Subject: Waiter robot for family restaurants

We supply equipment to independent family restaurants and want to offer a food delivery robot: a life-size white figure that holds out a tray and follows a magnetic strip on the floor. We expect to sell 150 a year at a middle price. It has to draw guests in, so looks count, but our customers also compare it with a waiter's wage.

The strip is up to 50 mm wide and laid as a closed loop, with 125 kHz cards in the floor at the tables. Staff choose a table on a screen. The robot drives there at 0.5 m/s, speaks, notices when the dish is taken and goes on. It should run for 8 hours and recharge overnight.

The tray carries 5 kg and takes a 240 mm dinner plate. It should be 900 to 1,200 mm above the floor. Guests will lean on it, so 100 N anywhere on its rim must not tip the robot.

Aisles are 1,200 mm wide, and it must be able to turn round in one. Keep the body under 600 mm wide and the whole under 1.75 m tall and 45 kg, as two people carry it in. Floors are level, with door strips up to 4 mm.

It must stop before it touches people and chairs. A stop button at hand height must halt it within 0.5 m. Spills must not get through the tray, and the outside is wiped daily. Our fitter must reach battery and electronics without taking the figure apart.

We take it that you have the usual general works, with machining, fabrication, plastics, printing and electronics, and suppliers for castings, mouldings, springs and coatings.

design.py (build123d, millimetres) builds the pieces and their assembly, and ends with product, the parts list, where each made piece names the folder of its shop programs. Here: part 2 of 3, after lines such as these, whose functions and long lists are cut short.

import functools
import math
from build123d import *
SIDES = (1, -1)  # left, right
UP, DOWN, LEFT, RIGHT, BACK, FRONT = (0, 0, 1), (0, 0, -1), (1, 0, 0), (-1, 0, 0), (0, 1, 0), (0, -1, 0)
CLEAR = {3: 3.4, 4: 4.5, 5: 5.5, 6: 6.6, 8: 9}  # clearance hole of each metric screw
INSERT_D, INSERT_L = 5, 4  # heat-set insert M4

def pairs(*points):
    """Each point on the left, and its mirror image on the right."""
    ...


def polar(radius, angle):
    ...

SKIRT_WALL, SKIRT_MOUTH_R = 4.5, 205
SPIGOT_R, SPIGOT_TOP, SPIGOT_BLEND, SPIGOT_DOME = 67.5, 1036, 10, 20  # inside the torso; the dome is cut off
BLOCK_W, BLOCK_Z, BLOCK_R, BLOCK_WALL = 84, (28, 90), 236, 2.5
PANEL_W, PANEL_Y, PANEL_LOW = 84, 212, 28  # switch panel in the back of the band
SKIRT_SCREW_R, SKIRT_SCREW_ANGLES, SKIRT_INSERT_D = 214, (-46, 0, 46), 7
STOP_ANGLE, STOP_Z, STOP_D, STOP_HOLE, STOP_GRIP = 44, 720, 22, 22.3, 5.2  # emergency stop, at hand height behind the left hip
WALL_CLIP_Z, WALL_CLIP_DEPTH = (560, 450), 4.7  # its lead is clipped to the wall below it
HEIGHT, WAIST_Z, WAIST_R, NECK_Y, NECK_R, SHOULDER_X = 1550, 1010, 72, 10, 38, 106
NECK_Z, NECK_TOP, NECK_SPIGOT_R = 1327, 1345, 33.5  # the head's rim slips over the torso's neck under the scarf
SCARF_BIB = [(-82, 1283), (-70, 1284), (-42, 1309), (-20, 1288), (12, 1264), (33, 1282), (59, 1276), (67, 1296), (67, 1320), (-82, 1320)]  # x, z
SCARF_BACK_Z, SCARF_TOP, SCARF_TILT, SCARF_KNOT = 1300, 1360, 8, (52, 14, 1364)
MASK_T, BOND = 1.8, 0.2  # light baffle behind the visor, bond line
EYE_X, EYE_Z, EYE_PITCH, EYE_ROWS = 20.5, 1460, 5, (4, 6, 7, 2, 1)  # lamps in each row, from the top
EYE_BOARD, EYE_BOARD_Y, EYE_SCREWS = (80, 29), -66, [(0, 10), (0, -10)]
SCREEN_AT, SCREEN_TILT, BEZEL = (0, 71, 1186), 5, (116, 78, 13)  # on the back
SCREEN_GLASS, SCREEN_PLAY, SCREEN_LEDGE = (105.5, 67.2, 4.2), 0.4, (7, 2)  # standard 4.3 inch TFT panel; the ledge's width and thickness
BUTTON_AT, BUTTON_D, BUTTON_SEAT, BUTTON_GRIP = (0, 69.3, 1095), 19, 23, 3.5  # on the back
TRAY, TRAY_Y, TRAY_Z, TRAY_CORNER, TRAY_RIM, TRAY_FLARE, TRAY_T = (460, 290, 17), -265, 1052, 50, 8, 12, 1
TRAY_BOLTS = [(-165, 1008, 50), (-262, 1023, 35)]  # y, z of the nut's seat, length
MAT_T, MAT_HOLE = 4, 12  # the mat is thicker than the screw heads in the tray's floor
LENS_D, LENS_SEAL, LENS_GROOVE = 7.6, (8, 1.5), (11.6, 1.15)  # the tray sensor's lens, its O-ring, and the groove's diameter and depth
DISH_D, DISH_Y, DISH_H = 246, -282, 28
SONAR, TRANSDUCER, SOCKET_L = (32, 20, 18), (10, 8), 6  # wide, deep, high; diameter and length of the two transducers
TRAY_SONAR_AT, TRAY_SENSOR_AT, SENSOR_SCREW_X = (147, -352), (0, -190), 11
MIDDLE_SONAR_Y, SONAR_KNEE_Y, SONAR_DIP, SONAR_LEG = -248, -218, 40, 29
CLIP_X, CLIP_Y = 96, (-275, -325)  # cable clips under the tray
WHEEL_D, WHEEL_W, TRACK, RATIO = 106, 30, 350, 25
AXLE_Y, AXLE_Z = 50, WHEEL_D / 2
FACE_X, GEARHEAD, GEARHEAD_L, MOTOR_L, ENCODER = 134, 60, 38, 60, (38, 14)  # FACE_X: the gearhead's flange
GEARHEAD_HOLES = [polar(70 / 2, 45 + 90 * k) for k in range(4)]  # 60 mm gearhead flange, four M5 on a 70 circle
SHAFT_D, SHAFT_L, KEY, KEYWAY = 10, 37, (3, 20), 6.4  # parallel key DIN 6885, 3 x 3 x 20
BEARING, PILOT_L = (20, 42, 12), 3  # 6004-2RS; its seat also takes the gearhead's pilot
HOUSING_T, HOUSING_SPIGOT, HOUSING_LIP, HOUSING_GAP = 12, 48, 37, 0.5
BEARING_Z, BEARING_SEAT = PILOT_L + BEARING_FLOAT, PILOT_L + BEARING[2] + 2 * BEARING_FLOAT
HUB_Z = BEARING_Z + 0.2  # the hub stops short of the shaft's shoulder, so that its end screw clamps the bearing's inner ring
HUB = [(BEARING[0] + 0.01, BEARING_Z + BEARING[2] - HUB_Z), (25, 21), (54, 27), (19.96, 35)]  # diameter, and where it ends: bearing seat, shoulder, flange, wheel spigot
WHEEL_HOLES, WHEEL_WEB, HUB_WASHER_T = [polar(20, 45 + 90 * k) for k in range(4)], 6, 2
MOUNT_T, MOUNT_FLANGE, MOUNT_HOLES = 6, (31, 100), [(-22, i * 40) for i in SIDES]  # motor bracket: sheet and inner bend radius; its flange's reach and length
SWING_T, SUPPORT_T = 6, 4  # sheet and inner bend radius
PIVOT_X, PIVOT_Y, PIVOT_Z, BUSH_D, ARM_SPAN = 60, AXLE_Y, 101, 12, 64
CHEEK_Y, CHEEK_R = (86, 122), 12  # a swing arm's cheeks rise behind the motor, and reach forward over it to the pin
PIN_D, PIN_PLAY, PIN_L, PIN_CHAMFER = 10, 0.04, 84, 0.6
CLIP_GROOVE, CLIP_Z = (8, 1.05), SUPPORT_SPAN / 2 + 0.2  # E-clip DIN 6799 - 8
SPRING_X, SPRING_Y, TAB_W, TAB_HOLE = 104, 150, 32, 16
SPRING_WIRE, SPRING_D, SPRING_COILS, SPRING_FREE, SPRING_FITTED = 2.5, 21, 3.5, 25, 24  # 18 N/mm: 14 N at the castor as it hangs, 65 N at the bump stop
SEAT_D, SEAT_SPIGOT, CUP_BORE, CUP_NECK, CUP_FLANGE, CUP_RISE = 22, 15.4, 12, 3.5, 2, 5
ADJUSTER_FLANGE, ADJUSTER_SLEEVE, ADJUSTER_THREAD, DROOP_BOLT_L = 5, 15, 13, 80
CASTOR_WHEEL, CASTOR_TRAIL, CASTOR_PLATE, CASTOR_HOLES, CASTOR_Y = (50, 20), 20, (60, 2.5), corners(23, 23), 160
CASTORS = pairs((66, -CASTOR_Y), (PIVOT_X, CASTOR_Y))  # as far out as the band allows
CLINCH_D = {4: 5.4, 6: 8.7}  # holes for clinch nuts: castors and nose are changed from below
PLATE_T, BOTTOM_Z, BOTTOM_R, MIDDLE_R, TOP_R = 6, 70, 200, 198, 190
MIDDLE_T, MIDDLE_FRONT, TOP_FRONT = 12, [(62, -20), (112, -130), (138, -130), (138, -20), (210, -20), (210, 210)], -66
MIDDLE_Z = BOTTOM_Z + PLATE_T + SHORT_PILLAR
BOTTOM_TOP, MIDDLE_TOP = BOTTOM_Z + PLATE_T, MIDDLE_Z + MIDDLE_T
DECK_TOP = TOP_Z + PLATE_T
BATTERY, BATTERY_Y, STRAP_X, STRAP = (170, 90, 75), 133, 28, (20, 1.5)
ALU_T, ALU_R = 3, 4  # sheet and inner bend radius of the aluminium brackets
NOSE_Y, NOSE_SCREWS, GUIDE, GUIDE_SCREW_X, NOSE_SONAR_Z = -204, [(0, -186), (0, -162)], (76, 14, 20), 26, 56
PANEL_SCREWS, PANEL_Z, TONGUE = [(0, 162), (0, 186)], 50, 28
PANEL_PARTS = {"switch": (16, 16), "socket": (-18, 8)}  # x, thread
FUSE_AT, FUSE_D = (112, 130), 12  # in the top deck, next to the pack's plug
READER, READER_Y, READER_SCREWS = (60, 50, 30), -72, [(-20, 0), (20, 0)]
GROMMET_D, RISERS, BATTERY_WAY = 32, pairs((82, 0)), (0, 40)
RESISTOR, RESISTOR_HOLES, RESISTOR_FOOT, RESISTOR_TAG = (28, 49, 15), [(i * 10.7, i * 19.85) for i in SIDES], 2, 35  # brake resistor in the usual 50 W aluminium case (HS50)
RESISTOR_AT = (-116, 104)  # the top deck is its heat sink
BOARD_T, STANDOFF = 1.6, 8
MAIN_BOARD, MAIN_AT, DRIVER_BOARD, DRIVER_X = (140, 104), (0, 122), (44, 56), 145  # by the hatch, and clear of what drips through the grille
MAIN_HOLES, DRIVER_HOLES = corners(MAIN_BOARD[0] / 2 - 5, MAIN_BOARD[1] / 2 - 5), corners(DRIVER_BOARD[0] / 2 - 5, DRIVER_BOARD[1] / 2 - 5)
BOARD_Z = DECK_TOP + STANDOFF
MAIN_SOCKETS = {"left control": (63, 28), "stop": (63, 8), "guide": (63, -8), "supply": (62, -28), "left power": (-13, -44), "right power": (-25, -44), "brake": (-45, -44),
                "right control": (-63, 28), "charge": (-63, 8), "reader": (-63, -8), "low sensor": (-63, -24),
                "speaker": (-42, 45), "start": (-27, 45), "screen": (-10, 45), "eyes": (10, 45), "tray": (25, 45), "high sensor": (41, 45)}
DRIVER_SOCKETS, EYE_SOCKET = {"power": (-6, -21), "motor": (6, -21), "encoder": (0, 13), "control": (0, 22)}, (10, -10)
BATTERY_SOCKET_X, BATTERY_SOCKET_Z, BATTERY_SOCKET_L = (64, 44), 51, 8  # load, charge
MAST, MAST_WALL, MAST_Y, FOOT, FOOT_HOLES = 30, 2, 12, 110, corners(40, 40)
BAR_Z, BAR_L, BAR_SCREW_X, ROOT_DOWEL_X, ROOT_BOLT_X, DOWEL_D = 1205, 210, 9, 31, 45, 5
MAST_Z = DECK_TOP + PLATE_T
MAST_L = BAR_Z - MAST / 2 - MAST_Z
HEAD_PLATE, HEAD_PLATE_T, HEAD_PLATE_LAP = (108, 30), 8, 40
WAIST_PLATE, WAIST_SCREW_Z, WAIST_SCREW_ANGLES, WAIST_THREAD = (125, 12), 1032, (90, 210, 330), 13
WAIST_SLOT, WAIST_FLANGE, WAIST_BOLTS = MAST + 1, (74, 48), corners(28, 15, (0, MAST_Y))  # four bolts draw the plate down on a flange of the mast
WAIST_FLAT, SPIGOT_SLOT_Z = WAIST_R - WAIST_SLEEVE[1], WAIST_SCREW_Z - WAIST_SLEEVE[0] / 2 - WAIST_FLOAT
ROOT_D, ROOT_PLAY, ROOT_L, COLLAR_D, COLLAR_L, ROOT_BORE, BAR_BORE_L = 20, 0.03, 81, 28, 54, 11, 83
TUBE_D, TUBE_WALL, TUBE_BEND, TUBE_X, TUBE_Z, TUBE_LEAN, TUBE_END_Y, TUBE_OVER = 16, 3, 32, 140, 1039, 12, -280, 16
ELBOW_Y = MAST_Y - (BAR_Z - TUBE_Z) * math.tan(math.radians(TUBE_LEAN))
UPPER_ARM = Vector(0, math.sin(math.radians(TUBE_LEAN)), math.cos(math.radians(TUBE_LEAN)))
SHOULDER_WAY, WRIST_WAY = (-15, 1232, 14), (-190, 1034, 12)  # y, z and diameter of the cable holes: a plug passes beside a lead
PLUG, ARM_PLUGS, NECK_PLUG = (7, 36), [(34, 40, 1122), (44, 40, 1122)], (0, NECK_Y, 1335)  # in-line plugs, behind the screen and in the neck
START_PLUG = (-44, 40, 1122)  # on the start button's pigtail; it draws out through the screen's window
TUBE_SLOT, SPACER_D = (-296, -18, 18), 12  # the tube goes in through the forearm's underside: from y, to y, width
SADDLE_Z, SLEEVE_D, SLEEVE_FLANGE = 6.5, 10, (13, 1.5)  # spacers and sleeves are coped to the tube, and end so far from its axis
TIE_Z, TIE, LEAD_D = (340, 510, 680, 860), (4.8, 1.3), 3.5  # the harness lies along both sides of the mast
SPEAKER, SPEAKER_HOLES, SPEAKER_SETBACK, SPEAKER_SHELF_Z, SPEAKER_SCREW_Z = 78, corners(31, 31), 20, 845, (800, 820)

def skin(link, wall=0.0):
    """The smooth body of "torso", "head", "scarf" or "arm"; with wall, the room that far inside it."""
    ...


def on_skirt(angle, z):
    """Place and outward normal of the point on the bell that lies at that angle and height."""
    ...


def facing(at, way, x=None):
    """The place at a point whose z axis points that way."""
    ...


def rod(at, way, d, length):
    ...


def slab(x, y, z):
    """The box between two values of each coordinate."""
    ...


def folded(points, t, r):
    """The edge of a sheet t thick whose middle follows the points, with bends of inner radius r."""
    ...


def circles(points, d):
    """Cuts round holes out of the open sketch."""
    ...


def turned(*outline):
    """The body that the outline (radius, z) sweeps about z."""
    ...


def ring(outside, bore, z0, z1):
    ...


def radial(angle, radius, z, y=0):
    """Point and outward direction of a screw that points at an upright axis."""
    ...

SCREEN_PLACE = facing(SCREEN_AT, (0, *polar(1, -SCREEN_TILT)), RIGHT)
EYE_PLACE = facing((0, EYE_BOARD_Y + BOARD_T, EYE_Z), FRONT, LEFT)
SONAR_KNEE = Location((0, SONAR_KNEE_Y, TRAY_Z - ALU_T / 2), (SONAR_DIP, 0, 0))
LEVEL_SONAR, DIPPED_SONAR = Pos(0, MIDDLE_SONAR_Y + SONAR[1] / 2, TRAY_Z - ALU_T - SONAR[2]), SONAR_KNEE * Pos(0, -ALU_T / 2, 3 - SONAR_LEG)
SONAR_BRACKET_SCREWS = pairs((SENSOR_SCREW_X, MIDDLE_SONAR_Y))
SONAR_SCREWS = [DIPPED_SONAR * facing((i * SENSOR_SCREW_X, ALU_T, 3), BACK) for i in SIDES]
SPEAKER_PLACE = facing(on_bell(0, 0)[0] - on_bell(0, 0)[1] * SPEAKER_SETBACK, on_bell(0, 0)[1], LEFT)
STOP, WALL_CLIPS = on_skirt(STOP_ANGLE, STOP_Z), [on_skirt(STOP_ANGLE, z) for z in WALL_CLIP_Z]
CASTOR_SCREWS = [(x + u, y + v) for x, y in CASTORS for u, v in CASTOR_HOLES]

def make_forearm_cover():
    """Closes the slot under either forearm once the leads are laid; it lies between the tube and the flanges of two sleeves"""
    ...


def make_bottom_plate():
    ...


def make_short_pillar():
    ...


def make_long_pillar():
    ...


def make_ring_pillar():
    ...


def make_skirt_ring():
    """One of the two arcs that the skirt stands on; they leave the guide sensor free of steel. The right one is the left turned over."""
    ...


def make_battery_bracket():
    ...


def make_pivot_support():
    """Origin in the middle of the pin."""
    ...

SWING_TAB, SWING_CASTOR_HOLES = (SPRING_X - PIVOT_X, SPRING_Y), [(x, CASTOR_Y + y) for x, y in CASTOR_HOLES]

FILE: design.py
@functools.cache
def make_left_swing_arm():
    """A channel whose web runs on as the castor's seat, with the spring's tab at its outer side. Origin on the floor, in the plane of the castor's swivel."""
    t, (front, back) = SWING_T, CHEEK_Y
    cheek, web, top = (ARM_SPAN - t) / 2, BOTTOM_Z + t / 2, PIVOT_Z + CHEEK_R
    with BuildPart() as arm:
        with BuildSketch(Plane.XZ.offset(-back)):
            add(folded([(-cheek, top), (-cheek, web), (cheek, web), (cheek, top)], t, t))
        extrude(amount=back)
        with BuildSketch(Plane.YZ) as side:
            Polygon((front, BOTTOM_Z), (back, BOTTOM_Z), (back, top), (PIVOT_Y, top), (PIVOT_Y, PIVOT_Z - CHEEK_R), (front, PIVOT_Z - CHEEK_R), align=None)
            fillet(side.vertices().sort_by_distance((back, top, 0))[0], CHEEK_R)
            fillet(side.vertices().sort_by_distance((front, PIVOT_Z, 0))[0], 4)
            with Locations((PIVOT_Y, PIVOT_Z)):
                Circle(CHEEK_R)
        extrude(amount=ARM_SPAN, both=True, mode=Mode.INTERSECT)
        with BuildSketch(Plane.XY.offset(BOTTOM_Z)):
            with Locations((0, back)):
                Rectangle(ARM_SPAN - 4 * t, CASTOR_Y - back, align=(Align.CENTER, Align.MIN))
            with Locations((0, CASTOR_Y)):
                RectangleRounded(ARM_SPAN, ARM_SPAN, 5)
            SlotCenterPoint((SWING_TAB[0] / 2, SPRING_Y), SWING_TAB, TAB_W)
            circles(pairs((ARM_SPAN / 2 - 2 * t, back + t / 2)), t)  # bend reliefs
            circles(SWING_CASTOR_HOLES, CLINCH_D[6])
            circles([SWING_TAB], TAB_HOLE)
        extrude(amount=t)
        add(rod((-ARM_SPAN / 2, PIVOT_Y, PIVOT_Z), LEFT, BUSH_D, ARM_SPAN), mode=Mode.SUBTRACT)
    return arm.part


def make_right_swing_arm():
    with BuildPart() as arm:
        add(mirror(make_left_swing_arm(), about=Plane.YZ, mode=Mode.PRIVATE))
    return arm.part


def make_pivot_pin():
    with BuildPart() as pin:
        Cylinder((PIN_D - PIN_PLAY) / 2, PIN_L)
        chamfer(pin.edges().filter_by(GeomType.CIRCLE), PIN_CHAMFER)
        add([ring(PIN_D, CLIP_GROOVE[0], *sorted((i * CLIP_Z, i * (CLIP_Z + CLIP_GROOVE[1])))) for i in SIDES], mode=Mode.SUBTRACT)
    return pin.part


def make_spring():
    """The room that the coils take up when fitted."""
    with BuildPart() as spring:
        add(ring(SPRING_D, SPRING_D - 2 * SPRING_WIRE, 0, SPRING_FITTED))
    return spring.part


def make_spring_cup():
    """Centres the spring on the swing arm's tab; origin on the tab."""
    with BuildPart() as cup:
        add(ring(SEAT_SPIGOT, CUP_BORE, -CUP_NECK, CUP_FLANGE + CUP_RISE))
        chamfer(cup.edges().group_by(Axis.Z)[0].sort_by(SortBy.RADIUS)[-1], 0.5)
        add(ring(SEAT_D, CUP_BORE, 0, CUP_FLANGE))
    return cup.part


def make_spring_adjuster():
    """Runs on the droop bolt to set the preload; its sleeve is the bump stop. Origin on the spring."""
    with BuildPart() as adjuster:
        add(ring(SEAT_SPIGOT, 8, -ADJUSTER_SLEEVE, 0))
        chamfer(adjuster.edges().group_by(Axis.Z)[0].sort_by(SortBy.RADIUS)[-1], 0.5)
        with BuildSketch():  # for a 22 spanner
            RegularPolygon(SEAT_D / 2, 6, major_radius=False)
            circles([(0, 0)], 8)
        extrude(amount=ADJUSTER_FLANGE)
        add(rod((0, 0, ADJUSTER_FLANGE - ADJUSTER_THREAD), DOWN, CLEAR[8], ADJUSTER_SLEEVE), mode=Mode.SUBTRACT)
    return adjuster.part


def make_motor_bracket():
    """Hangs a drive under the middle deck; its screws pass before and behind the gearhead. Origin on the axle, in the gearhead's flange, x outward."""
    t, top, half, (reach, length) = MOUNT_T, MIDDLE_Z - AXLE_Z, GEARHEAD / 2 + 3, MOUNT_FLANGE
    with BuildPart() as bracket:
        with BuildSketch(Plane.XZ):
            add(folded([(t / 2, -half), (t / 2, top - t / 2), (-reach, top - t / 2)], t, t))
        extrude(amount=length / 2, both=True)
        with BuildSketch(Plane.YZ) as cheek:
            outline = [(half, -half), (half, top - 4 * t - length / 2 + half), (length / 2, top - 4 * t), (length / 2, top)]
            Polygon(*[(i * y, z) for i in SIDES for y, z in outline[::i]], align=None)
            fillet([v for v in cheek.vertices() if v.Y < top], 6)
        extrude(amount=reach, both=True, mode=Mode.INTERSECT)
        fillet(bracket.edges().filter_by(Axis.Z).group_by(Axis.X)[0], 6)
        add([rod((0, 0, 0), LEFT, HOUSING_SPIGOT + 0.2, t), *(rod((0, y, z), LEFT, CLEAR[5], t) for y, z in GEARHEAD_HOLES)], mode=Mode.SUBTRACT)
        add([rod((x, y, top), DOWN, CLEAR[6], t) for x, y in MOUNT_HOLES], mode=Mode.SUBTRACT)
    return bracket.part


def make_bearing_housing():
    """Origin in the gearhead's flange, z outward. Seat 42 H7 for a 6004 bearing."""
    with BuildPart() as housing:
        with BuildSketch(Plane.XY.offset(MOUNT_T)):
            RectangleRounded(GEARHEAD, GEARHEAD, 5)
            circles(GEARHEAD_HOLES, CLEAR[5])
        extrude(amount=HOUSING_T)
        add(rod((0, 0, HOUSING_GAP), UP, HOUSING_SPIGOT, MOUNT_T))
        add([rod((0, 0, 0), UP, BEARING[1], BEARING_SEAT), rod((0, 0, 0), UP, HOUSING_LIP, 2 * HOUSING_T)], mode=Mode.SUBTRACT)
        chamfer(housing.edges().group_by(Axis.Z)[0], 0.4)
    return housing.part


def make_wheel_hub():
    """Origin at its inner end, z outward. Bore 10 H7 with a keyway to DIN 6885."""
    with BuildPart() as hub:
        for (d, end), (_, start) in zip(HUB, [(0, 0), *HUB]):
            add(rod((0, 0, start), UP, d, end - start))
        add(rod((0, 0, 0), UP, SHAFT_D, HUB[-1][1]), mode=Mode.SUBTRACT)
        chamfer([*hub.edges().group_by(Axis.Z)[0], *hub.edges().group_by(Axis.Z)[-1]], 0.5)
        add(slab((0, KEYWAY), (-KEY[0] / 2, KEY[0] / 2), (0, HUB[-1][1])), mode=Mode.SUBTRACT)
        add([rod((x, y, HUB[1][1]), UP, 5, HUB[2][1] - HUB[1][1]) for x, y in WHEEL_HOLES], mode=Mode.SUBTRACT)
    return hub.part


# ---------------------------------------------------------------- mast and arm frames
# Pilots for the speaker bracket's ST4.2 screws: at, way, d, depth
MAST_HOLES = [((0, -MAST / 2, z - MAST_Z), BACK, 3.3, 2 * MAST_WALL) for z in SPEAKER_SCREW_Z]


def make_mast():
    with BuildPart() as mast:
        with BuildSketch():
            RectangleRounded(MAST, MAST, 2 * MAST_WALL)
            RectangleRounded(MAST - 2 * MAST_WALL, MAST - 2 * MAST_WALL, MAST_WALL, mode=Mode.SUBTRACT)
        extrude(amount=MAST_L)
        add([rod(*hole) for hole in MAST_HOLES], mode=Mode.SUBTRACT)
    return mast.part


def make_mast_foot():
    with BuildPart() as foot:
        with BuildSketch():
            RectangleRounded(FOOT, FOOT, 10)
            circles(FOOT_HOLES, CLEAR[8])
            circles([(0, 0)], 12)  # drain
        extrude(amount=PLATE_T)
    return foot.part


HEAD_PLATE_TAPS = [(i * x, 0) for x in (BAR_SCREW_X, ROOT_BOLT_X) for i in SIDES]


def make_mast_head():
    """Welded to the front of the mast; origin at the shoulder bar's middle."""
    (width, height), low = HEAD_PLATE, -MAST / 2 - HEAD_PLATE_LAP
    with BuildPart() as plate:
        with BuildSketch() as outline:
            Polygon((-22, low), (22, low), (width / 2, -height / 2), (width / 2, height / 2), (-width / 2, height / 2), (-width / 2, -height / 2), align=None)
            fillet(outline.vertices(), 5)
            circles(HEAD_PLATE_TAPS, 6)
            circles([(i * ROOT_DOWEL_X, 0) for i in SIDES], DOWEL_D + 3)  # the dowels are punched out through these
        extrude(amount=HEAD_PLATE_T)
    return plate.part


def make_waist_flange():
    """Slips onto the mast from behind, and is welded to it on three sides, from below. Origin on the robot's axis, in its underside."""
    with BuildPart() as flange:
        with BuildSketch():
            with Locations((0, MAST_Y)):
                RectangleRounded(*WAIST_FLANGE, 8)
            with Locations((0, MAST_Y + MAST / 2)):
                RectangleRounded(MAST + 0.4, 2 * MAST, 2 * MAST_WALL, align=(Align.CENTER, Align.MAX), mode=Mode.SUBTRACT)
            circles(WAIST_BOLTS, 5)
        extrude(amount=PLATE_T)
    return flange.part


def make_waist_plate():
    """Slips onto the mast from behind, over its flange; the rest of its slot is the harness's way. Origin on the axis, at the screws."""
    d, thick = WAIST_PLATE
    with BuildPart() as plate:
        with BuildSketch():
            Circle(d / 2)
            with Locations((0, MAST_Y + WAIST_SLOT / 2)):
                RectangleRounded(WAIST_SLOT, d, 4, align=(Align.CENTER, Align.MAX), mode=Mode.SUBTRACT)
            circles(WAIST_BOLTS, CLEAR[5])
            with Locations([Location(polar(WAIST_FLAT, angle), angle) for angle in WAIST_SCREW_ANGLES]):  # flats for the sleeves
                Rectangle(5, MAST, align=(Align.MIN, Align.CENTER), mode=Mode.SUBTRACT)
        extrude(amount=thick / 2, both=True)
        for angle in WAIST_SCREW_ANGLES:
            at, out = radial(angle, WAIST_FLAT, 0)
            add(facing(at, -out) * turned((0, 0), (2.5, 0), (2.5, WAIST_THREAD), (2.1, WAIST_THREAD), (2.1, WAIST_THREAD + 3), (0, WAIST_THREAD + 4.3)), mode=Mode.SUBTRACT)
    return plate.part


BAR_HOLES = [(i * x, d) for x, d in ((BAR_SCREW_X, CLEAR[6]), (ROOT_DOWEL_X, DOWEL_D), (ROOT_BOLT_X, CLEAR[6])) for i in SIDES]


def make_shoulder_bar():
    with BuildPart() as bar:
        Box(BAR_L, MAST, MAST)
        for i in SIDES:  # 20 H7 for the arm roots
            add(facing((i * BAR_L / 2, 0, 0), (-i, 0, 0)) * turned((0, 0), (ROOT_D / 2 + 0.5, 0), (ROOT_D / 2, 0.5), (ROOT_D / 2, BAR_BORE_L), (0, BAR_BORE_L + 6)), mode=Mode.SUBTRACT)
        add([rod((x, -MAST / 2, 0), BACK, d, MAST) for x, d in BAR_HOLES], mode=Mode.SUBTRACT)
    return bar.part


def arm_root(side):
    """Plugs into the shoulder bar and holds the arm's tube. Origin on the bar's end, z outward, y to the back."""
    tube = TUBE_X - BAR_L / 2
    with BuildPart(mode=Mode.PRIVATE) as root:
        add([rod((0, 0, 0), DOWN, ROOT_D - ROOT_PLAY, ROOT_L), rod((0, 0, 0), UP, COLLAR_D, COLLAR_L)])
        chamfer([*root.edges().group_by(Axis.Z)[0], *root.edges().group_by(Axis.Z)[-1]], 1)
        add([rod((0, 0, -ROOT_L), UP, ROOT_BORE, ROOT_L + tube), rod((0, 0, tube), UP, 6, COLLAR_L)], mode=Mode.SUBTRACT)
        add(rod(Vector(0, 0, tube) - root_bore(side) * COLLAR_D, root_bore(side), TUBE_D + 0.1, 2 * COLLAR_D), mode=Mode.SUBTRACT)
        add([rod((0, -ROOT_D, x - BAR_L / 2), BACK, d, 2 * ROOT_D) for x, d in BAR_HOLES[2::2]], mode=Mode.SUBTRACT)
    return root.part


def root_bore(side):
    return Vector(-side * UPPER_ARM.Z, UPPER_ARM.Y, 0)


def make_left_arm_root():
    return arm_root(1)


def make_right_arm_root():
    return arm_root(-1)


TUBE_TOP = Vector(0, MAST_Y - ELBOW_Y, BAR_Z - TUBE_Z) + UPPER_ARM * TUBE_OVER


def make_arm_tube():
    """Origin at the elbow, where the two straights would meet."""
    with BuildPart() as tube:
        with BuildLine() as path:
            FilletPolyline(TUBE_TOP, (0, 0, 0), (0, TUBE_END_Y - ELBOW_Y, 0), radius=TUBE_BEND)
        with BuildSketch(Plane(origin=TUBE_TOP, z_dir=UPPER_ARM)):
            Circle(TUBE_D / 2)
            Circle(TUBE_D / 2 - TUBE_WALL, mode=Mode.SUBTRACT)
        sweep(path=path.wire())
        add(rod(TUBE_TOP - UPPER_ARM * TUBE_OVER - Vector(TUBE_D, 0, 0), LEFT, CLEAR[6], 2 * TUBE_D), mode=Mode.SUBTRACT)
        add([rod((0, y - ELBOW_Y, -TUBE_D), UP, CLEAR[5], 2 * TUBE_D) for y, _, _ in TRAY_BOLTS], mode=Mode.SUBTRACT)
    return tube.part


def saddle(d, reach, flange=None):
    """A bush for a tray bolt, coped to the arm's tube. Origin on the tube's axis, which lies along y; its flat end is at z = reach."""
    with BuildPart(mode=Mode.PRIVATE) as bush:
        add(ring(d, CLEAR[5], SADDLE_Z, reach))
        if flange:
            add(ring(flange[0], CLEAR[5], reach - flange[1], reach))
        add(rod((0, -d, 0), BACK, TUBE_D, 2 * d), mode=Mode.SUBTRACT)
    return bush.part


def make_tray_spacer():
    """Stands on the arm's tube and carries the tray through the shell."""
    return saddle(SPACER_D, TRAY_Z - TUBE_Z)


def make_forearm_sleeve():
    """Between tube and nut, so that the bolt clamps only metal."""
    return saddle(SLEEVE_D, TUBE_Z - TRAY_BOLTS[0][1], SLEEVE_FLANGE)


def make_hand_sleeve():
    return saddle(SLEEVE_D, TUBE_Z - TRAY_BOLTS[1][1], SLEEVE_FLANGE)


def make_sonar_bracket():
    """Clamped between the tray and the sensor that looks ahead; its leg holds the one that looks down."""
    knee, tip = SONAR_KNEE.position, (SONAR_KNEE * Pos(0, 0, -SONAR_LEG)).position
    with BuildPart() as bracket:
        with BuildSketch(Plane.YZ):
            add(folded([(MIDDLE_SONAR_Y - SONAR[1] / 2, knee.Z), (knee.Y, knee.Z), (tip.Y, tip.Z)], ALU_T, ALU_R))
        extrude(amount=SONAR[0] / 2 + 1, both=True)
        add([rod((x, y, TRAY_Z), DOWN, CLEAR[3], ALU_T) for x, y in SONAR_BRACKET_SCREWS], mode=Mode.SUBTRACT)
        add([place * rod((0, 0, 0), DOWN, CLEAR[3], ALU_T) for place in SONAR_SCREWS], mode=Mode.SUBTRACT)
    return bracket.part


def make_speaker_bracket():
    """Holds the speaker square behind the grille; its front face lies in the speaker's place."""
    middle, up = (SPEAKER_PLACE * Pos(0, 0, -ALU_T / 2)).position, Plane(SPEAKER_PLACE).y_dir
    top, knee = middle + up * (SPEAKER / 2 + 2), middle + up * ((SPEAKER_SHELF_Z - middle.Z) / up.Z)
    heel = MAST_Y - MAST / 2 - ALU_T / 2
    with BuildPart() as bracket:
        with BuildSketch(Plane.YZ):
            add(folded([(heel, SPEAKER_SCREW_Z[0] - 12), (heel, SPEAKER_SHELF_Z), (knee.Y, knee.Z), (top.Y, top.Z)], ALU_T, ALU_R))
        extrude(amount=SPEAKER / 2 + 2, both=True)
        with BuildSketch(Plane.XY.offset(SPEAKER_SCREW_Z[0] - 12)):  # it narrows to the mast's width
            Polygon((MAST / 2, MAST), (MAST / 2, -25), (SPEAKER / 2 + 2, -80), (SPEAKER, -80), (SPEAKER, MAST), align=None)
            mirror(about=Plane.YZ)
        extrude(amount=SPEAKER_SHELF_Z - SPEAKER_SCREW_Z[0] + 15, mode=Mode.SUBTRACT)
        with BuildSketch(SPEAKER_PLACE):
            Circle(SPEAKER / 2 - 4)
            with Locations(SPEAKER_HOLES):
                Circle(CLEAR[4] / 2)
        extrude(amount=-ALU_T, mode=Mode.SUBTRACT)
        add([rod((0, heel - ALU_T, z), BACK, CLEAR[4], 2 * ALU_T) for z in SPEAKER_SCREW_Z], mode=Mode.SUBTRACT)
    return bracket.part


# ---------------------------------------------------------------- boards
def bare_board(size, holes):
    with BuildPart(mode=Mode.PRIVATE) as board:
        with BuildSketch():
            RectangleRounded(*size, 3)
            circles(holes, 3.2)
        extrude(amount=BOARD_T)
    return board.part


def make_main_board():
    return bare_board(MAIN_BOARD, MAIN_HOLES)


def make_driver_board():
    return bare_board(DRIVER_BOARD, DRIVER_HOLES)


EYE_BOARD_OUTLINE = [(i * x, y) for i in SIDES for x, y in [(28, -EYE_BOARD[1] / 2), (EYE_BOARD[0] / 2, -5), (EYE_BOARD[0] / 2, EYE_BOARD[1] / 2)][::i]]


def make_eye_board():
    with BuildPart() as board:
        with BuildSketch():
            Polygon(*EYE_BOARD_OUTLINE, align=None)
            circles(EYE_SCREWS, 3.2)
        extrude(amount=BOARD_T)
    return board.part


# ---------------------------------------------------------------- bought units, drawn by their outsides
def make_tray():
    """Drawn catering tray with a rolled rim. Origin under its middle."""
    width, depth, height = TRAY
    with BuildPart() as tray:
        with BuildSketch(Plane.XY.offset(height)):
            RectangleRounded(width, depth, TRAY_CORNER)
        extrude(amount=-3)
        fillet(tray.edges().filter_by(Plane.XY), 1.4)
        for skin_t, mode in ((0, Mode.ADD), (TRAY_T, Mode.SUBTRACT)):
            for z, inset in ((skin_t, TRAY_RIM + TRAY_FLARE + skin_t / 2), (height, TRAY_RIM + skin_t * 1.2)):
                with BuildSketch(Plane.XY.offset(z)):
                    RectangleRounded(width - 2 * inset, depth - 2 * inset, TRAY_CORNER - inset)
            loft(mode=mode)
        with BuildSketch(Plane.XY.shift_origin((0, -TRAY_Y, 0))):
            with Locations([(i * TUBE_X, y) for i in SIDES for y, _, _ in TRAY_BOLTS]):
                Circle(CLEAR[5] / 2)
            with Locations(TRAY_SENSOR_SCREWS + SONAR_BRACKET_SCREWS):
                Circle(CLEAR[3] / 2)
            with Locations(TRAY_SENSOR_AT):
                Circle(4)
        extrude(amount=TRAY_T, mode=Mode.SUBTRACT)
    return tray.part


TRAY_SENSOR_SCREWS = [(x + i * SENSOR_SCREW_X, y) for x, y in (TRAY_SONAR_AT, TRAY_SENSOR_AT) for i in SIDES]


def make_tray_mat():
    """Levels the tray's floor; cut out round the screw heads and the lens. Origin under its middle."""
    inset = TRAY_RIM + TRAY_FLARE + 2.5
    with BuildPart() as mat:
        with BuildSketch():
            RectangleRounded(TRAY[0] - 2 * inset, TRAY[1] - 2 * inset, TRAY_CORNER - inset)
            circles([(i * TUBE_X, y - TRAY_Y) for i in SIDES for y, _, _ in TRAY_BOLTS], MAT_HOLE)
            with Locations(*[(x, y - TRAY_Y) for x, y in (TRAY_SONAR_AT, TRAY_SENSOR_AT, (0, MIDDLE_SONAR_Y))]):
                SlotOverall(2 * SENSOR_SCREW_X + MAT_HOLE, MAT_HOLE, mode=Mode.SUBTRACT)
        extrude(amount=MAT_T)
    return mat.part


def make_dish():
    r = DISH_D / 2
    with BuildPart() as dish:
        with BuildSketch(Plane.XZ):
            with BuildLine():
                Polyline((0.55 * r, 7), (0, 7), (0, 3), (0.48 * r, 3), (0.48 * r, 0), (0.53 * r, 0), (0.55 * r, 3))
                ThreePointArc((0.55 * r, 3), (0.78 * r, 11), (r, DISH_H - 3))
                RadiusArc((r, DISH_H - 3), (r - 2, DISH_H), -2)
                ThreePointArc((r - 2, DISH_H), (0.77 * r, 15), (0.55 * r, 7))
            make_face()
        revolve(axis=Axis.Z)
    return dish.part


def make_scarf():
    """A neckerchief as it is tied: a gathered collar, a bib, and a knot at the left."""
    with BuildPart(mode=Mode.PRIVATE) as reach:
        add(slab((-100, 100), (-100, 100), (SCARF_BACK_Z + 12, HEIGHT)))
        add(slab((-100, 100), (0, 100), (SCARF_BACK_Z, HEIGHT)))
        with BuildSketch(Plane.XZ.offset(-5)):
            Polygon(*SCARF_BIB, align=None)
        extrude(amount=100)
    with BuildPart() as scarf:
        add(skin("scarf"))
        add(reach.part, mode=Mode.INTERSECT)
        split(bisect_by=Plane.XY.rotated((SCARF_TILT, 0, 0)).offset(SCARF_TOP * math.cos(math.radians(SCARF_TILT))), keep=Keep.BOTTOM)
        with Locations(SCARF_KNOT):
            Sphere(10, rotation=(20, 30, 0))
        add(skin("torso", -0.1), mode=Mode.SUBTRACT)
        add(skin("head", -0.1).split(Plane.XY.offset(NECK_Z - 1)), mode=Mode.SUBTRACT)
    return scarf.part

def make_gearhead():
    """Origin in its flange, z outward."""
    with BuildPart() as case:
        with BuildSketch():
            RectangleRounded(GEARHEAD, GEARHEAD, 5)
        extrude(amount=-GEARHEAD_L)
        add(ring(BEARING[1] - 0.03, HOUSING_LIP, 0, PILOT_L))
        add([rod((0, 0, -8), DOWN, 48, GEARHEAD_L - 12), rod((0, 0, 0), DOWN, 25.04, 8), rod((0, 0, -8), DOWN, 12, GEARHEAD_L)], mode=Mode.SUBTRACT)
        add([rod((x, y, 0), DOWN, 5, 15) for x, y in GEARHEAD_HOLES], mode=Mode.SUBTRACT)
    return case.part


def make_gearhead_output():
    with BuildPart() as output:
        add([rod((0, 0, -8.1), DOWN, 46, GEARHEAD_L - 12.2), rod((0, 0, BEARING_Z), DOWN, 25, 12), rod((0, 0, 0), UP, SHAFT_D - 0.01, SHAFT_L)])
        chamfer(output.edges().group_by(Axis.Z)[-1], 0.5)
        add([rod((0, 0, SHAFT_L), DOWN, 5, 12), rod((0, 0, -GEARHEAD_L), UP, 11, 18)], mode=Mode.SUBTRACT)
        add(KEY_PLACE * make_key(), mode=Mode.SUBTRACT)
    return output.part


KEY_PLACE = facing((SHAFT_D / 2 - 1.8, 0, PILOT_L + 2 + KEY[1] / 2), LEFT, UP)


def make_key():
    with BuildPart(mode=Mode.PRIVATE) as key:
        with BuildSketch():
            SlotOverall(KEY[1], KEY[0])
        extrude(amount=KEY[0])
    return key.part


def make_motor_stator():
    """Can, magnets and end shields, behind the gearhead."""
    front, back = -GEARHEAD_L, -GEARHEAD_L - MOTOR_L
    with BuildPart() as stator:
        add(ring(GEARHEAD - 2, 6.04, back, front))
        fillet(stator.edges().group_by(Axis.Z)[0].sort_by(SortBy.RADIUS)[-1], 2)
        add(rod((0, 0, back + 6), UP, 40, MOTOR_L - 12), mode=Mode.SUBTRACT)
    return stator.part


def make_motor_rotor():
    """Armature and commutator, with the sun pinion in front and the encoder's magnet behind."""
    front, back = -GEARHEAD_L, -GEARHEAD_L - MOTOR_L
    with BuildPart() as rotor:
        add([rod((0, 0, back - 8), UP, 6, MOTOR_L + 12), rod((0, 0, front - 6.1), DOWN, 39, 36), rod((0, 0, back + 6.1), UP, 16, 12),
             rod((0, 0, front + 3), UP, 10, 14), rod((0, 0, back - 8), UP, 24, 4)])
    return rotor.part


def make_encoder():
    back = -GEARHEAD_L - MOTOR_L
    with BuildPart() as cap:
        add(rod((0, 0, back), DOWN, *ENCODER))
        fillet(cap.edges().group_by(Axis.Z)[0], 2)
        add(rod((0, 0, back), DOWN, ENCODER[0] - 4, ENCODER[1] - 4), mode=Mode.SUBTRACT)
    return cap.part


def make_drive_wheel():
    """Rubber tread on an aluminium centre; origin on the hub's flange."""
    inside = TRACK / 2 - WHEEL_W / 2 - FACE_X - HUB_Z - HUB[2][1]
    with BuildPart() as wheel:
        add(ring(WHEEL_D, WHEEL_D - 24, inside, inside + WHEEL_W))
        fillet(wheel.edges().filter_by(GeomType.CIRCLE).group_by(SortBy.RADIUS)[-1], 5)
        with BuildSketch():
            Circle(WHEEL_D / 2 - 10)
            circles([(0, 0)], 20)
            circles(WHEEL_HOLES, CLEAR[5])
            circles([polar(31, 90 * k) for k in range(4)], 14)
        extrude(amount=WHEEL_WEB)
    return wheel.part


def make_castor_plate():
    """Origin on the floor, under the swivel."""
    size, t = CASTOR_PLATE
    with BuildPart() as plate:
        with BuildSketch(Plane.XY.offset(BOTTOM_Z)):
            RectangleRounded(size, size, 5)
            circles(CASTOR_HOLES, CLEAR[6])
        extrude(amount=-t)
        add([rod((0, 0, BOTTOM_Z - t), DOWN, 42, 3.5), rod((0, 0, BOTTOM_Z - t), DOWN, 12, 11.5), rod((0, 0, BOTTOM_Z - 12.1), DOWN, 22, 2)])  # race and kingpin
    return plate.part


def make_castor_fork():
    (d, w), top = CASTOR_WHEEL, BOTTOM_Z - 6.05
    with BuildPart() as fork:
        add(ring(44, 12.06, top - 6, top))
        with BuildSketch(*(Plane.YZ.offset(i * (w / 2 + 2)) for i in SIDES)) as leg:
            Polygon((-16, top - 3), (CASTOR_TRAIL - 7, d / 2 - 8), (CASTOR_TRAIL + 9, d / 2 - 8), (CASTOR_TRAIL + 7, d / 2 + 14), (16, top - 3), align=None)
            fillet(leg.vertices().group_by(Axis.Y)[0], 5)
        extrude(amount=1, both=True)
        add(rod((-w / 2 - 5, CASTOR_TRAIL, d / 2), LEFT, 8, w + 10))
    return fork.part


def make_castor_wheel():
    d, w = CASTOR_WHEEL
    with BuildPart() as wheel:
        add(ring(d, 16, -w / 2, w / 2))
        fillet(wheel.edges().filter_by(GeomType.CIRCLE).group_by(SortBy.RADIUS)[-1], 4)
        add(ring(16, 8.06, -w / 2 - 0.9, w / 2 + 0.9))
    return wheel.part


def cased(x, y, z, taps=(), edge=1.5):
    """A unit's case between those limits, with its screw holes (at, way, d, depth)."""
    with BuildPart(mode=Mode.PRIVATE) as case:
        add(slab(x, y, z))
        fillet(case.edges().filter_by(Axis.Z), edge)
        for tap in taps:
            add(rod(*tap), mode=Mode.SUBTRACT)
    return case.part


GUIDE_TAPS = [((i * GUIDE_SCREW_X, 0, GUIDE[2] / 2), FRONT, 3, 7) for i in SIDES]
SONAR_TAPS = [((i * SENSOR_SCREW_X, 0, 3), FRONT, 3, 7) for i in SIDES] + [((i * SENSOR_SCREW_X, -SONAR[1] / 2, SONAR[2]), DOWN, 3, 7) for i in SIDES]
TRAY_SENSOR_TAPS = [((i * SENSOR_SCREW_X, 0, 0), DOWN, 3, 7) for i in SIDES]


def socket(at, way):
    """A round, keyed socket on a sensor's case."""
    return facing(at, way, UP) * (ring(PLUG[0], PLUG[0] - 2, 0, SOCKET_L) + slab((2, 3), (-0.5, 0.5), (0, SOCKET_L)))


def sonar_socket(side, out=0.0):
    """The point so far out from the obstacle sensor's socket on that side."""
    return Vector(side * (SONAR[0] / 2 + out), -SONAR[1] / 2, SONAR[2] - 5)


def make_guide_sensor():
    return cased((-GUIDE[0] / 2, GUIDE[0] / 2), (-GUIDE[1], 0), (0, GUIDE[2]), GUIDE_TAPS)


def make_obstacle_sensor():
    """Its bus loops through from one socket to the other; a spare socket is capped."""
    with BuildPart() as sensor:
        add(cased((-SONAR[0] / 2, SONAR[0] / 2), (-SONAR[1], 0), (0, SONAR[2]), SONAR_TAPS))
        add([rod((i * 8, -SONAR[1], SONAR[2] / 2), FRONT, *TRANSDUCER) for i in SIDES])
        add([socket(sonar_socket(i), (i, 0, 0)) for i in SIDES])
    return sensor.part


def make_tray_sensor():
    with BuildPart() as sensor:
        add(cased((-16, 16), (-8, 8), (-10, 0), TRAY_SENSOR_TAPS))
        add(rod((0, 0, 0), UP, LENS_D, TRAY_T))  # lens, flush with the tray
        add(ring(LENS_GROOVE[0], LENS_D, -LENS_GROOVE[1], 0), mode=Mode.SUBTRACT)
        add(socket((16, 0, -5), LEFT))
    return sensor.part


def make_card_reader():
    return cased((-READER[0] / 2, READER[0] / 2), (-READER[1] / 2, READER[1] / 2), (-READER[2], 0),
                 [((x, y, 0), DOWN, CLEAR[4], READER[2]) for x, y in READER_SCREWS], 5)


def make_brake_resistor():
    """Wire-wound, in a finned case with two feet and a solder tag at each end."""
    width, length, height = RESISTOR
    with BuildPart() as resistor:
        Box(height, length, height, align=(Align.CENTER, Align.CENTER, Align.MIN))
        with Locations([(x, 0, height) for x in (-4, 0, 4)]):
            Box(2, length, 3, mode=Mode.SUBTRACT)
        with BuildSketch():
            with Locations([(math.copysign(width / 4, x), y) for x, y in RESISTOR_HOLES]):
                Rectangle(width / 2, length - 2 * RESISTOR_HOLES[0][1])
            circles(RESISTOR_HOLES, CLEAR[3])
        extrude(amount=RESISTOR_FOOT)
        add(rod((0, -RESISTOR_TAG, height / 2), BACK, 3, 2 * RESISTOR_TAG))
    return resistor.part


def make_battery():
    with BuildPart() as pack:
        Box(*BATTERY, align=(Align.CENTER, Align.CENTER, Align.MIN))
        fillet(pack.edges(), 3)
        with Locations([(x, BATTERY[1] / 2, BATTERY_SOCKET_Z) for x in BATTERY_SOCKET_X]):  # keyed sockets, toward the hatch
            Box(12, 2 * BATTERY_SOCKET_L, 12)
    return pack.part


def make_battery_strap():
    width, t = STRAP
    with BuildPart() as strap:
        with BuildSketch(Plane.YZ):
            with Locations((0, (BATTERY[2] - MIDDLE_T) / 2)):
                RectangleRounded(BATTERY[1] + 2 * t, BATTERY[2] + MIDDLE_T + 2 * t, t + 1)
                Rectangle(BATTERY[1], BATTERY[2] + MIDDLE_T, mode=Mode.SUBTRACT)
        extrude(amount=width / 2, both=True)
    return strap.part


def make_cable_tie():
    width, t = TIE
    with BuildPart() as tie:
        with BuildSketch():
            RectangleRounded(MAST + 2 * (LEAD_D + 0.5 + t), MAST + 2 * t, 4 + t)
            RectangleRounded(MAST + 2 * (LEAD_D + 0.5), MAST, 4, mode=Mode.SUBTRACT)
        extrude(amount=width)
        add(slab((-3, 3), (MAST / 2, MAST / 2 + 5), (-1, width + 1)))  # lock
    return tie.part


def make_cable_clip():
    with BuildPart() as clip:
        add([slab((-7, 7), (-7, 7), (-1.5, 0)), slab((-3.5, 3.5), (-3, 3), (-8.5, 0))])
        add(rod((0, -3, -5), BACK, LEAD_D + 0.5, 6), mode=Mode.SUBTRACT)
    return clip.part


def make_lead_plug():
    """Plug and coupler, pushed together; each lead runs in to the contacts in the middle."""
    d, length = PLUG
    with BuildPart() as plug:
        add(rod((0, 0, 0), UP, d, length))
        chamfer(plug.edges().filter_by(GeomType.CIRCLE), 1)
        add([ring(d, d - 1, length / 2 - 0.5, length / 2 + 0.5), rod((0, 0, 0), UP, LEAD_D, length)], mode=Mode.SUBTRACT)
    return plug.part


def make_speaker():
    with BuildPart() as speaker:
        with BuildSketch():
            RectangleRounded(SPEAKER, SPEAKER, 8)
            circles(SPEAKER_HOLES, CLEAR[4])
        extrude(amount=2)
        add(turned((0, 0), (SPEAKER / 2 - 5, 0), (16, -20), (22, -20), (22, -34), (0, -34)))
        add(turned((0, 3), (SPEAKER / 2 - 6, 3), (SPEAKER / 2 - 8, 0), (10, -13), (0, -9)), mode=Mode.SUBTRACT)
    return speaker.part


def make_screen():
    width, height, thick = SCREEN_GLASS
    face = BEZEL[2] - BOND / 2
    with BuildPart() as screen:
        add([slab((-width / 2, width / 2), (-height / 2, height / 2), (face - thick, face)), slab((-42, 42), (-24, 24), (-10, face - thick))])
    return screen.part


def panel_part(head_d, head_h, d, length, tags=SIDES):
    """A switch or socket for a round hole: head in front of z = 0, threaded barrel and solder tags behind."""
    with BuildPart(mode=Mode.PRIVATE) as part:
        add(rod((0, 0, 0), UP, head_d, head_h))
        fillet(part.edges().group_by(Axis.Z)[-1], 0.45 * head_h)
        add([rod((0, 0, 0), DOWN, d, length), *(slab((i * d / 5 - 0.4, i * d / 5 + 0.4), (-1.5, 1.5), (-length - 5, -length)) for i in tags)])
    return part.part


PANEL_BODY = {"stop": 30, "switch": 14, "socket": 12, "fuse": 26, "button": 24}  # length of each barrel


def make_stop_button():
    with BuildPart() as button:
        add(panel_part(27, 4, STOP_D, PANEL_BODY["stop"]))
        add(turned((0, 3), (8, 3), (8, 12), (16, 14), (16, 19), (12, 22), (0, 23)))  # mushroom
    return button.part


def make_start_button():
    """Its three tags are contact, lamp and their common return."""
    with BuildPart() as button:
        add(panel_part(22, 2.5, BUTTON_D, PANEL_BODY["button"], tags=(-1, 0, 1)))
        add(ring(16, 11, 1.9, 2.5), mode=Mode.SUBTRACT)  # ring lamp
    return button.part


def make_charge_socket():
    with BuildPart() as socket:
        add(panel_part(11, 2, PANEL_PARTS["socket"][1], PANEL_BODY["socket"]))
        add(ring(5.7, 2, -8, 2), mode=Mode.SUBTRACT)  # for a 5.5 x 2.1 barrel plug
    return socket.part


def grommet(t):
    """For a plate of that thickness."""
    with BuildPart(mode=Mode.PRIVATE) as body:
        add([ring(GROMMET_D, GROMMET_D - 4, -1.5, t), ring(GROMMET_D + 4, GROMMET_D - 4, t, t + 2), ring(GROMMET_D + 1.2, GROMMET_D - 4, -2, 0)])
    return body.part


# ---------------------------------------------------------------- standard parts
HEADS = {"cap": {3: (5.5, 3), 4: (7, 4), 5: (8.5, 5), 6: (10, 6), 8: (13, 8)}, "button": {3: (5.7, 1.65), 4: (7.6, 2.2), 5: (9.5, 2.75), 6: (10.5, 3.3)},
         "tapping": {2.9: (5.5, 2.4), 4.2: (8, 3.5)}}
FLATS = {4: 7, 5: 8, 6: 10, 8: 13}


@functools.cache
def screw(kind, d, length):
    """ISO 4762 "cap", ISO 7380 "button", ISO 10642 "sunk" or a pan-head "tapping" screw."""
    r = d / 2
    if kind == "sunk":
        head, top = [(r, -0.62 * d), (1.12 * d, 0)], 0
    else:
        wide, top = HEADS[kind][d]
        head = [(r, 0), (wide / 2, 0), *([(wide / 2, 0.9 * top), (0.45 * wide, top)] if kind == "cap" else [(wide / 2, 0.15 * top), (0.4 * wide, 0.62 * top), (0.24 * wide, top)])]
    with BuildPart(mode=Mode.PRIVATE) as body:
        add(turned((0, -length), (0.8 * r, -length), (r, 0.2 * r - length), *head, (0, top)))
        with BuildSketch(Plane.XY.offset(top)):
            RegularPolygon((0.4 if kind == "cap" else 0.3) * d, 6, major_radius=False)
        extrude(amount=-0.35 * d, mode=Mode.SUBTRACT)
    return body.part


@functools.cache
def nut(d, height, collar=0.0, flats=None):
    """A hexagon nut on z = 0; collar: the height of a nylon ring."""
    flats = flats or FLATS[d]
    with BuildPart(mode=Mode.PRIVATE) as body:
        with BuildSketch():
            RegularPolygon(flats / 2, 6, major_radius=False)
        extrude(amount=height)
        if collar:
            add(rod((0, 0, height), UP, 0.9 * flats, collar))
        add(rod((0, 0, 0), UP, d, height + collar), mode=Mode.SUBTRACT)
    return body.part


def make_dome_nut():
    with BuildPart() as dome:
        add(nut(5, 4))
        add(turned((2.5, 4), (3.8, 4), (3.8, 6.2), (3.3, 8.1), (1.9, 9.5), (0, 10), (0, 7.5), (2.5, 6.5)))
    return dome.part


def make_washer_nut():
    """M8 lock nut with a captive washer."""
    with BuildPart() as combi:
        add([ring(24, 8.4, 0, 2), Pos(0, 0, 2) * nut(8, 6.8, 2.4)])
    return combi.part


def make_droop_bolt():
    with BuildPart() as bolt:
        with BuildSketch():
            RegularPolygon(FLATS[8] / 2, 6, major_radius=False)
        extrude(amount=5.3)
        add(rod((0, 0, 0), DOWN, 8, DROOP_BOLT_L))
    return bolt.part


def make_standoff():
    with BuildPart() as standoff:
        with BuildSketch():
            RegularPolygon(2.5, 6, major_radius=False)
        extrude(amount=STANDOFF)
        add(rod((0, 0, 0), DOWN, 3, 5))
        add(rod((0, 0, STANDOFF), DOWN, 3, 6), mode=Mode.SUBTRACT)
    return standoff.part


def make_e_clip():
    with BuildPart() as clip:
        with BuildSketch():
            Circle(8)
            circles([(0, 0)], CLIP_GROOVE[0])
            Rectangle(10, CLIP_GROOVE[0] - 1.2, align=(Align.MIN, Align.CENTER), mode=Mode.SUBTRACT)
        extrude(amount=1)
    return clip.part


def flanged(bore, d, length, flange_d, flange_t):
    """A bush or insert below z = 0, with its flange above."""
    return turned((bore / 2, -length), (d / 2, -length), (d / 2, 0), (flange_d / 2, 0), (flange_d / 2, flange_t), (bore / 2, flange_t))


# ---------------------------------------------------------------- places
def drive(side, z=0.0, x=0.0, y=0.0):
    """On that side's axle, z outward from the gearhead's flange; x points up."""
    return facing((side * FACE_X, AXLE_Y, AXLE_Z), (side, 0, 0), UP) * Pos(x, y, z)


def upright(points, z, way=UP):
    return [facing((x, y, z), way, LEFT) for x, y in points]


def panel(name, depth=ALU_T, way=BACK):
    return facing((PANEL_PARTS[name][0], PANEL_Y + depth, PANEL_Z), way, LEFT)


def in_wall(spot, depth=0.0, way=1):
    """So deep under a spot on the skirt; z points outward, or inward with way -1, and x is level."""
    point, normal = spot
    return facing(point - normal * depth, normal * way, Vector(UP).cross(normal))


SPRINGS = pairs((SPRING_X, SPRING_Y))
BAR_BACK = MAST_Y + MAST / 2
WHEEL_SEAT = HUB_Z + HUB[2][1]


# ---------------------------------------------------------------- harness
def lead(d, colour, *points):
    """A cable in straight runs, with bends of 3.5 diameters' radius."""
    points = [Vector(p) for p in points]
    ways = [(b - a).normalized() for a, b in zip(points, points[1:])]
    through = [(points[0], ways[0])]
    for corner, before, after in zip(points[1:], ways, ways[1:]):
        reach = 3.5 * d * math.tan(math.radians(before.get_angle(after)) / 2)
        through += [(corner - before * reach, before), (corner + after * reach, after)]
    through.append((points[-1], ways[-1]))
    return {"d": d, "finish": f"{colour} rubber", "through": [["chassis", list(p), list(way)] for p, way in through]}


def into(socket, height, side=0, pole=0):
    """From that height down into a socket of the main board, or of one side's driver."""
    at = Vector(side * DRIVER_X, 0) + DRIVER_SOCKETS[socket] if side else Vector(MAIN_AT) + MAIN_SOCKETS[socket]
    return [at + (0, pole, BOARD_Z + z) for z in (height, BOARD_T)]


def shaft(centre, angle, *heights):
    """An upright run through a grommet; the angle gives each lead its own place in it."""
    return [Vector(*centre, z) + polar(8.5, angle) for z in heights]


def riser(side, angle, low, socket, height, driver=False, pole=0):
    """From the level low up through the decks on that side, and over into a socket."""
    return [*shaft(RISERS[side < 0], angle if side > 0 else 180 - angle, low, BOARD_Z + height), *into(socket, height, side if driver else 0, pole)]


def tag(part, side=0):
    """The end of a panel part's solder tag, or the middle between the two."""
    x, d = PANEL_PARTS[part]
    return Vector(x + side * d / 5, PANEL_Y + ALU_T - PANEL_BODY[part] - 5, PANEL_Z)


def from_the_panel(part, side, height):
    """From a tag of the switch panel forward, and up between the swing arms."""
    end = tag(part, side)
    return [end, (end.X, PANEL_Y - 32, PANEL_Z), (end.X, PANEL_Y - 32, height)]


def to_the_sonar(place, side):
    return [(place * Pos(sonar_socket(side, out))).position for out in (24, 0)]


def up_the_mast(socket, side, row, top):
    """From a socket of the main board to a place beside the mast, and up it."""
    x, y, height = side * (MAST + LEAD_D + 0.4) / 2, MAST_Y + 5 * row, 56 + 8 * row
    return [*into(socket, height)[::-1], (x, MAST_Y + 50, BOARD_Z + height), (x, y, BOARD_Z + height), (x, y, top)]


def by_the_wall(top, low):
    """A run down the inside of the skirt, through its clips."""
    heights = [top, *(z + i * 20 for z in WALL_CLIP_Z for i in SIDES), low]
    return [in_wall(on_skirt(STOP_ANGLE, z), WALL_CLIP_DEPTH + 5).position for z in heights]


def through_the_waist(socket, side, row):
    slot = (side * (7.5 + 4.5 * row), MAST_Y - MAST / 2 - 10)
    return [*up_the_mast(socket, side, row, 920), (side * (22 + 3 * row), -12 + 4 * row, 965), (*slot, WAIST_Z - 10), (*slot, SPIGOT_TOP + 10)]


def contacts(plug):
    return Vector(plug) + (0, 0, PLUG[1] / 2)


def to_the_plug(socket, row):
    """Up through the waist to an in-line plug behind the screen."""
    return [*through_the_waist(socket, 1, row), (24 + 8 * row, -12, 1075), Vector(ARM_PLUGS[row]) - (0, 0, 15), contacts(ARM_PLUGS[row])]


def down_the_arm(row):
    """From that plug through the left shoulder and arm, and out at the inside of the wrist."""
    (y, z, _), shift, x, top = SHOULDER_WAY, (LEAD_D + 0.3) * (row - 0.5), TUBE_X - 14, Vector(ARM_PLUGS[row]) + (0, 0, PLUG[1])
    return [contacts(ARM_PLUGS[row]), top + (0, 0, 14), (70 + 10 * row, y, top.Z + 14), (70 + 10 * row, y, z - shift), (x - 2 - shift, y, z - shift), (x - 2 - shift, y + shift, 1130),
            (x, ELBOW_Y - 6 + shift, WRIST_WAY[1] - shift), (x, WRIST_WAY[0], WRIST_WAY[1] - shift), (x - 28, WRIST_WAY[0], WRIST_WAY[1] - shift)]


def harness():
    load, charge = (Vector(x, BATTERY_Y + BATTERY[1] / 2 + BATTERY_SOCKET_L, MIDDLE_TOP + BATTERY_SOCKET_Z) for x in BATTERY_SOCKET_X)
    fuse_in, fuse_out = (Vector(FUSE_AT[0] + i * FUSE_D / 5, FUSE_AT[1], DECK_TOP - PANEL_BODY["fuse"] - 5) for i in SIDES)
    tags, neck = Vector(BUTTON_AT) - (0, PANEL_BODY["button"] + 2.5, 0), Vector(NECK_PLUG) + (0, 0, PLUG[1])
    over, nose = MIDDLE_Z - 13, NOSE_Y - ALU_T  # the level of leads that pass over the motors
    low = Vector(0, nose, NOSE_SONAR_Z) + sonar_socket(-1)
    speaker, screen, eyes, stop = (lambda *p, place=place: (place * Pos(*p)).position for place in (SPEAKER_PLACE, SCREEN_PLACE, EYE_PLACE, in_wall(STOP, PANEL_BODY["stop"])))
    leads = [
        lead(3, "red", load + (2, 0, 0), load + (2, 14, 0), (fuse_in.X, load.Y + 6, load.Z - 10), fuse_in - (0, 0, 19), fuse_in),
        lead(3, "red", *from_the_panel("switch", -1, over - 14), *shaft(BATTERY_WAY, 45, over - 14, fuse_out.Z - 28), (fuse_out.X, BATTERY_WAY[1] + 10, fuse_out.Z - 28),
             fuse_out - (0, 0, 28), fuse_out),
        lead(3, "red", *from_the_panel("switch", 1, over), (12, 20, over), *riser(1, 130, over, "supply", 36, pole=-2)),
        lead(3, "black", load - (2, 0, 0), load + (-2, 12, 0), (load.X - 2, load.Y + 12, BOARD_Z + 66), *into("supply", 66, pole=2)),
        lead(3.5, "black", *from_the_panel("socket", 1, over - 14), *shaft(BATTERY_WAY, 225, over - 14, charge.Z - 25), (130, BATTERY_WAY[1] - 6, charge.Z - 25),
             (130, charge.Y - 10, charge.Z - 25), charge + (0, 32, -10), charge + (0, 8, 0), charge),
        lead(1.8, "grey", *from_the_panel("socket", -1, over), (-12, 20, over), *riser(-1, 130, over, "charge", 40)),
        lead(3.5, "yellow", stop(0, 0, -2), stop(0, 0, -24), *by_the_wall(620, 310), *into("stop", 58)),
        lead(3.5, "grey", (25, nose - 7, BLOCK_Z[0] + GUIDE[2]), (25, nose - 7, 81), (26, -150, over), *riser(1, 200, over, "guide", 48)),
        lead(2.5, "grey", low, low - (17, 0, 0), (-30, -198, 84), (-26, -150, over), *riser(-1, 230, over, "low sensor", 46)),
        lead(3, "grey", (0, READER_Y, BOTTOM_Z), (0, READER_Y, over), *riser(-1, 180, over, "reader", 34)),
        lead(LEAD_D, "black", *up_the_mast("speaker", -1, -1, 885), speaker(-26, 0, -55), speaker(-26, 0, -9)),
        lead(LEAD_D, "grey", *through_the_waist("start", -1, 1), (-32, -40, 1072), (-60, 5, 1085), Vector(START_PLUG) - (0, 0, 22), contacts(START_PLUG)),
        lead(LEAD_D, "grey", contacts(START_PLUG), (*START_PLUG[:2], SCREEN_AT[2]), (tags.X, tags.Y, SCREEN_AT[2]), tags),  # both with slack to draw the plug out
        lead(LEAD_D, "grey", *through_the_waist("screen", -1, 0), (-14, -30, 1085), (-55, -50, 1150), (-70, 5, 1135),
             screen(30, -16, -55), screen(30, -16, -10)),  # with slack to draw the screen out
        lead(LEAD_D, "grey", *through_the_waist("eyes", 1, -1), (0, -16, BAR_Z + 30), (0, NECK_Y, NECK_Z - 40), contacts(NECK_PLUG)),
        lead(LEAD_D, "grey", contacts(NECK_PLUG), neck + (0, 0, 12), (-20, 35, EYE_Z + 45),
             (10, -15, EYE_Z + 45), eyes(*EYE_SOCKET, -45), eyes(*EYE_SOCKET, 0)),  # with slack to lift the head off its plug
        lead(LEAD_D, "black", *to_the_plug("tray", 0)),
        lead(LEAD_D, "black", *to_the_plug("high sensor", 1)),
        lead(LEAD_D, "black", *down_the_arm(0), (60, TRAY_SENSOR_AT[1], TRAY_Z - 5), (16, TRAY_SENSOR_AT[1], TRAY_Z - 5)),
        lead(LEAD_D, "black", *down_the_arm(1), *to_the_sonar(DIPPED_SONAR, 1)),
        lead(LEAD_D, "black", *to_the_sonar(DIPPED_SONAR, -1)[::-1], *to_the_sonar(LEVEL_SONAR, -1)),
        lead(LEAD_D, "black", to_the_sonar(LEVEL_SONAR, 1)[1], (CLIP_X - 28, MIDDLE_SONAR_Y, TRAY_Z - 5), (CLIP_X, MIDDLE_SONAR_Y, TRAY_Z - 5),
             (CLIP_X, TRAY_SONAR_AT[1], TRAY_Z - 5), (TRAY_SONAR_AT[0] - SONAR[0] / 2, TRAY_SONAR_AT[1], TRAY_Z - 5)),
    ]
    for end, via in ((1, [(-92, 160, BOARD_Z + 16), (-80, 100, BOARD_Z + 22)]), (-1, [(-70, 56, BOARD_Z + 12)])):
        lug = Vector(*RESISTOR_AT, DECK_TOP + RESISTOR[2] / 2) + (0, end * RESISTOR_TAG, 0)
        leads.append(lead(2.5, "white", lug, lug + (0, end * 14, 0), *via, *into("brake", 26, pole=end * 1.5)))
    for hand, side in zip(("left", "right"), SIDES):
        brushes, hall = side * (FACE_X - GEARHEAD_L - MOTOR_L + 9), side * (FACE_X - GEARHEAD_L - MOTOR_L - ENCODER[1] / 2)
        leads += [
            lead(4, "black", (brushes, AXLE_Y - GEARHEAD / 2 + 1, AXLE_Z), (brushes, 0, AXLE_Z), (brushes, 0, 98), (brushes, -45, 98), (side * 80, -45, 98),
                 *riser(side, 280, 98, "motor", 40, True)),
            lead(3.5, "grey", (hall, AXLE_Y - ENCODER[0] / 2, AXLE_Z), (hall, 0, AXLE_Z), (hall, 0, 92), (hall, -56, 92), (side * 94, -56, 98),
                 *riser(side, 350, 102, "encoder", 48, True)),
            lead(4.5, "black", *into(f"{hand} power", 22)[::-1], (side * 105, 34, BOARD_Z + 22), *into("power", 26, side)),
            lead(4, "grey", *into(f"{hand} control", 34)[::-1], (side * 110, 110, BOARD_Z + 34), *into("control", 34, side)),
        ]
    return leads


if __name__ == "__main__":
    pivot_support, pivot_pin, e_clip, cable_clip, standoff = make_pivot_support(), make_pivot_pin(), make_e_clip(), make_cable_clip(), make_standoff()
    short_pillar, long_pillar, skirt_ring, battery_bracket = make_short_pillar(), make_long_pillar(), make_skirt_ring(), make_battery_bracket()
    castor_plate, castor_fork, castor_wheel, driver_board = make_castor_plate(), make_castor_fork(), make_castor_wheel(), make_driver_board()
    gearhead, gearhead_output, motor_stator, motor_rotor, encoder = make_gearhead(), make_gearhead_output(), make_motor_stator(), make_motor_rotor(), make_encoder()
    bearing_housing, wheel_hub, drive_wheel, key, dome_nut = make_bearing_housing(), make_wheel_hub(), make_drive_wheel(), make_key(), make_dome_nut()
    spring, spring_cup, spring_adjuster, droop_bolt = make_spring(), make_spring_cup(), make_spring_adjuster(), make_droop_bolt()
    arm_tube, forearm_cover, obstacle_sensor, battery_strap = make_arm_tube(), make_forearm_cover(), make_obstacle_sensor(), make_battery_strap()
    bush, skirt_insert = flanged(PIN_D + 0.02, BUSH_D + 0.04, SWING_T, 18, 1), flanged(5, SKIRT_INSERT_D, SKIRT_WALL - 0.3, 11, 1.5)
    motor_bracket, ring_pillar, heat_insert = make_motor_bracket(), make_ring_pillar(), ring(INSERT_D, 4, -INSERT_L, 0)
    assembly = Compound(children=[
        Location((0, 0, BOTTOM_Z)) * make_bottom_plate(),  # Bottom plate-1
        *[place * castor_plate for place in upright(CASTORS, 0)],  # Castor plate
        *[place * castor_fork for place in upright(CASTORS, 0)],  # Castor fork
        *[facing((x, y + CASTOR_TRAIL, CASTOR_WHEEL[0] / 2), LEFT) * castor_wheel for x, y in CASTORS],  # Castor wheel
        *[place * screw("button", 6, 16) for place in upright(CASTOR_SCREWS, BOTTOM_Z - CASTOR_PLATE[1], DOWN)],  # Castor screw
        *[place * flanged(6, CLINCH_D[6], 0.9, 11, 4) for place in upright(CASTOR_SCREWS, BOTTOM_TOP)],  # Castor nut
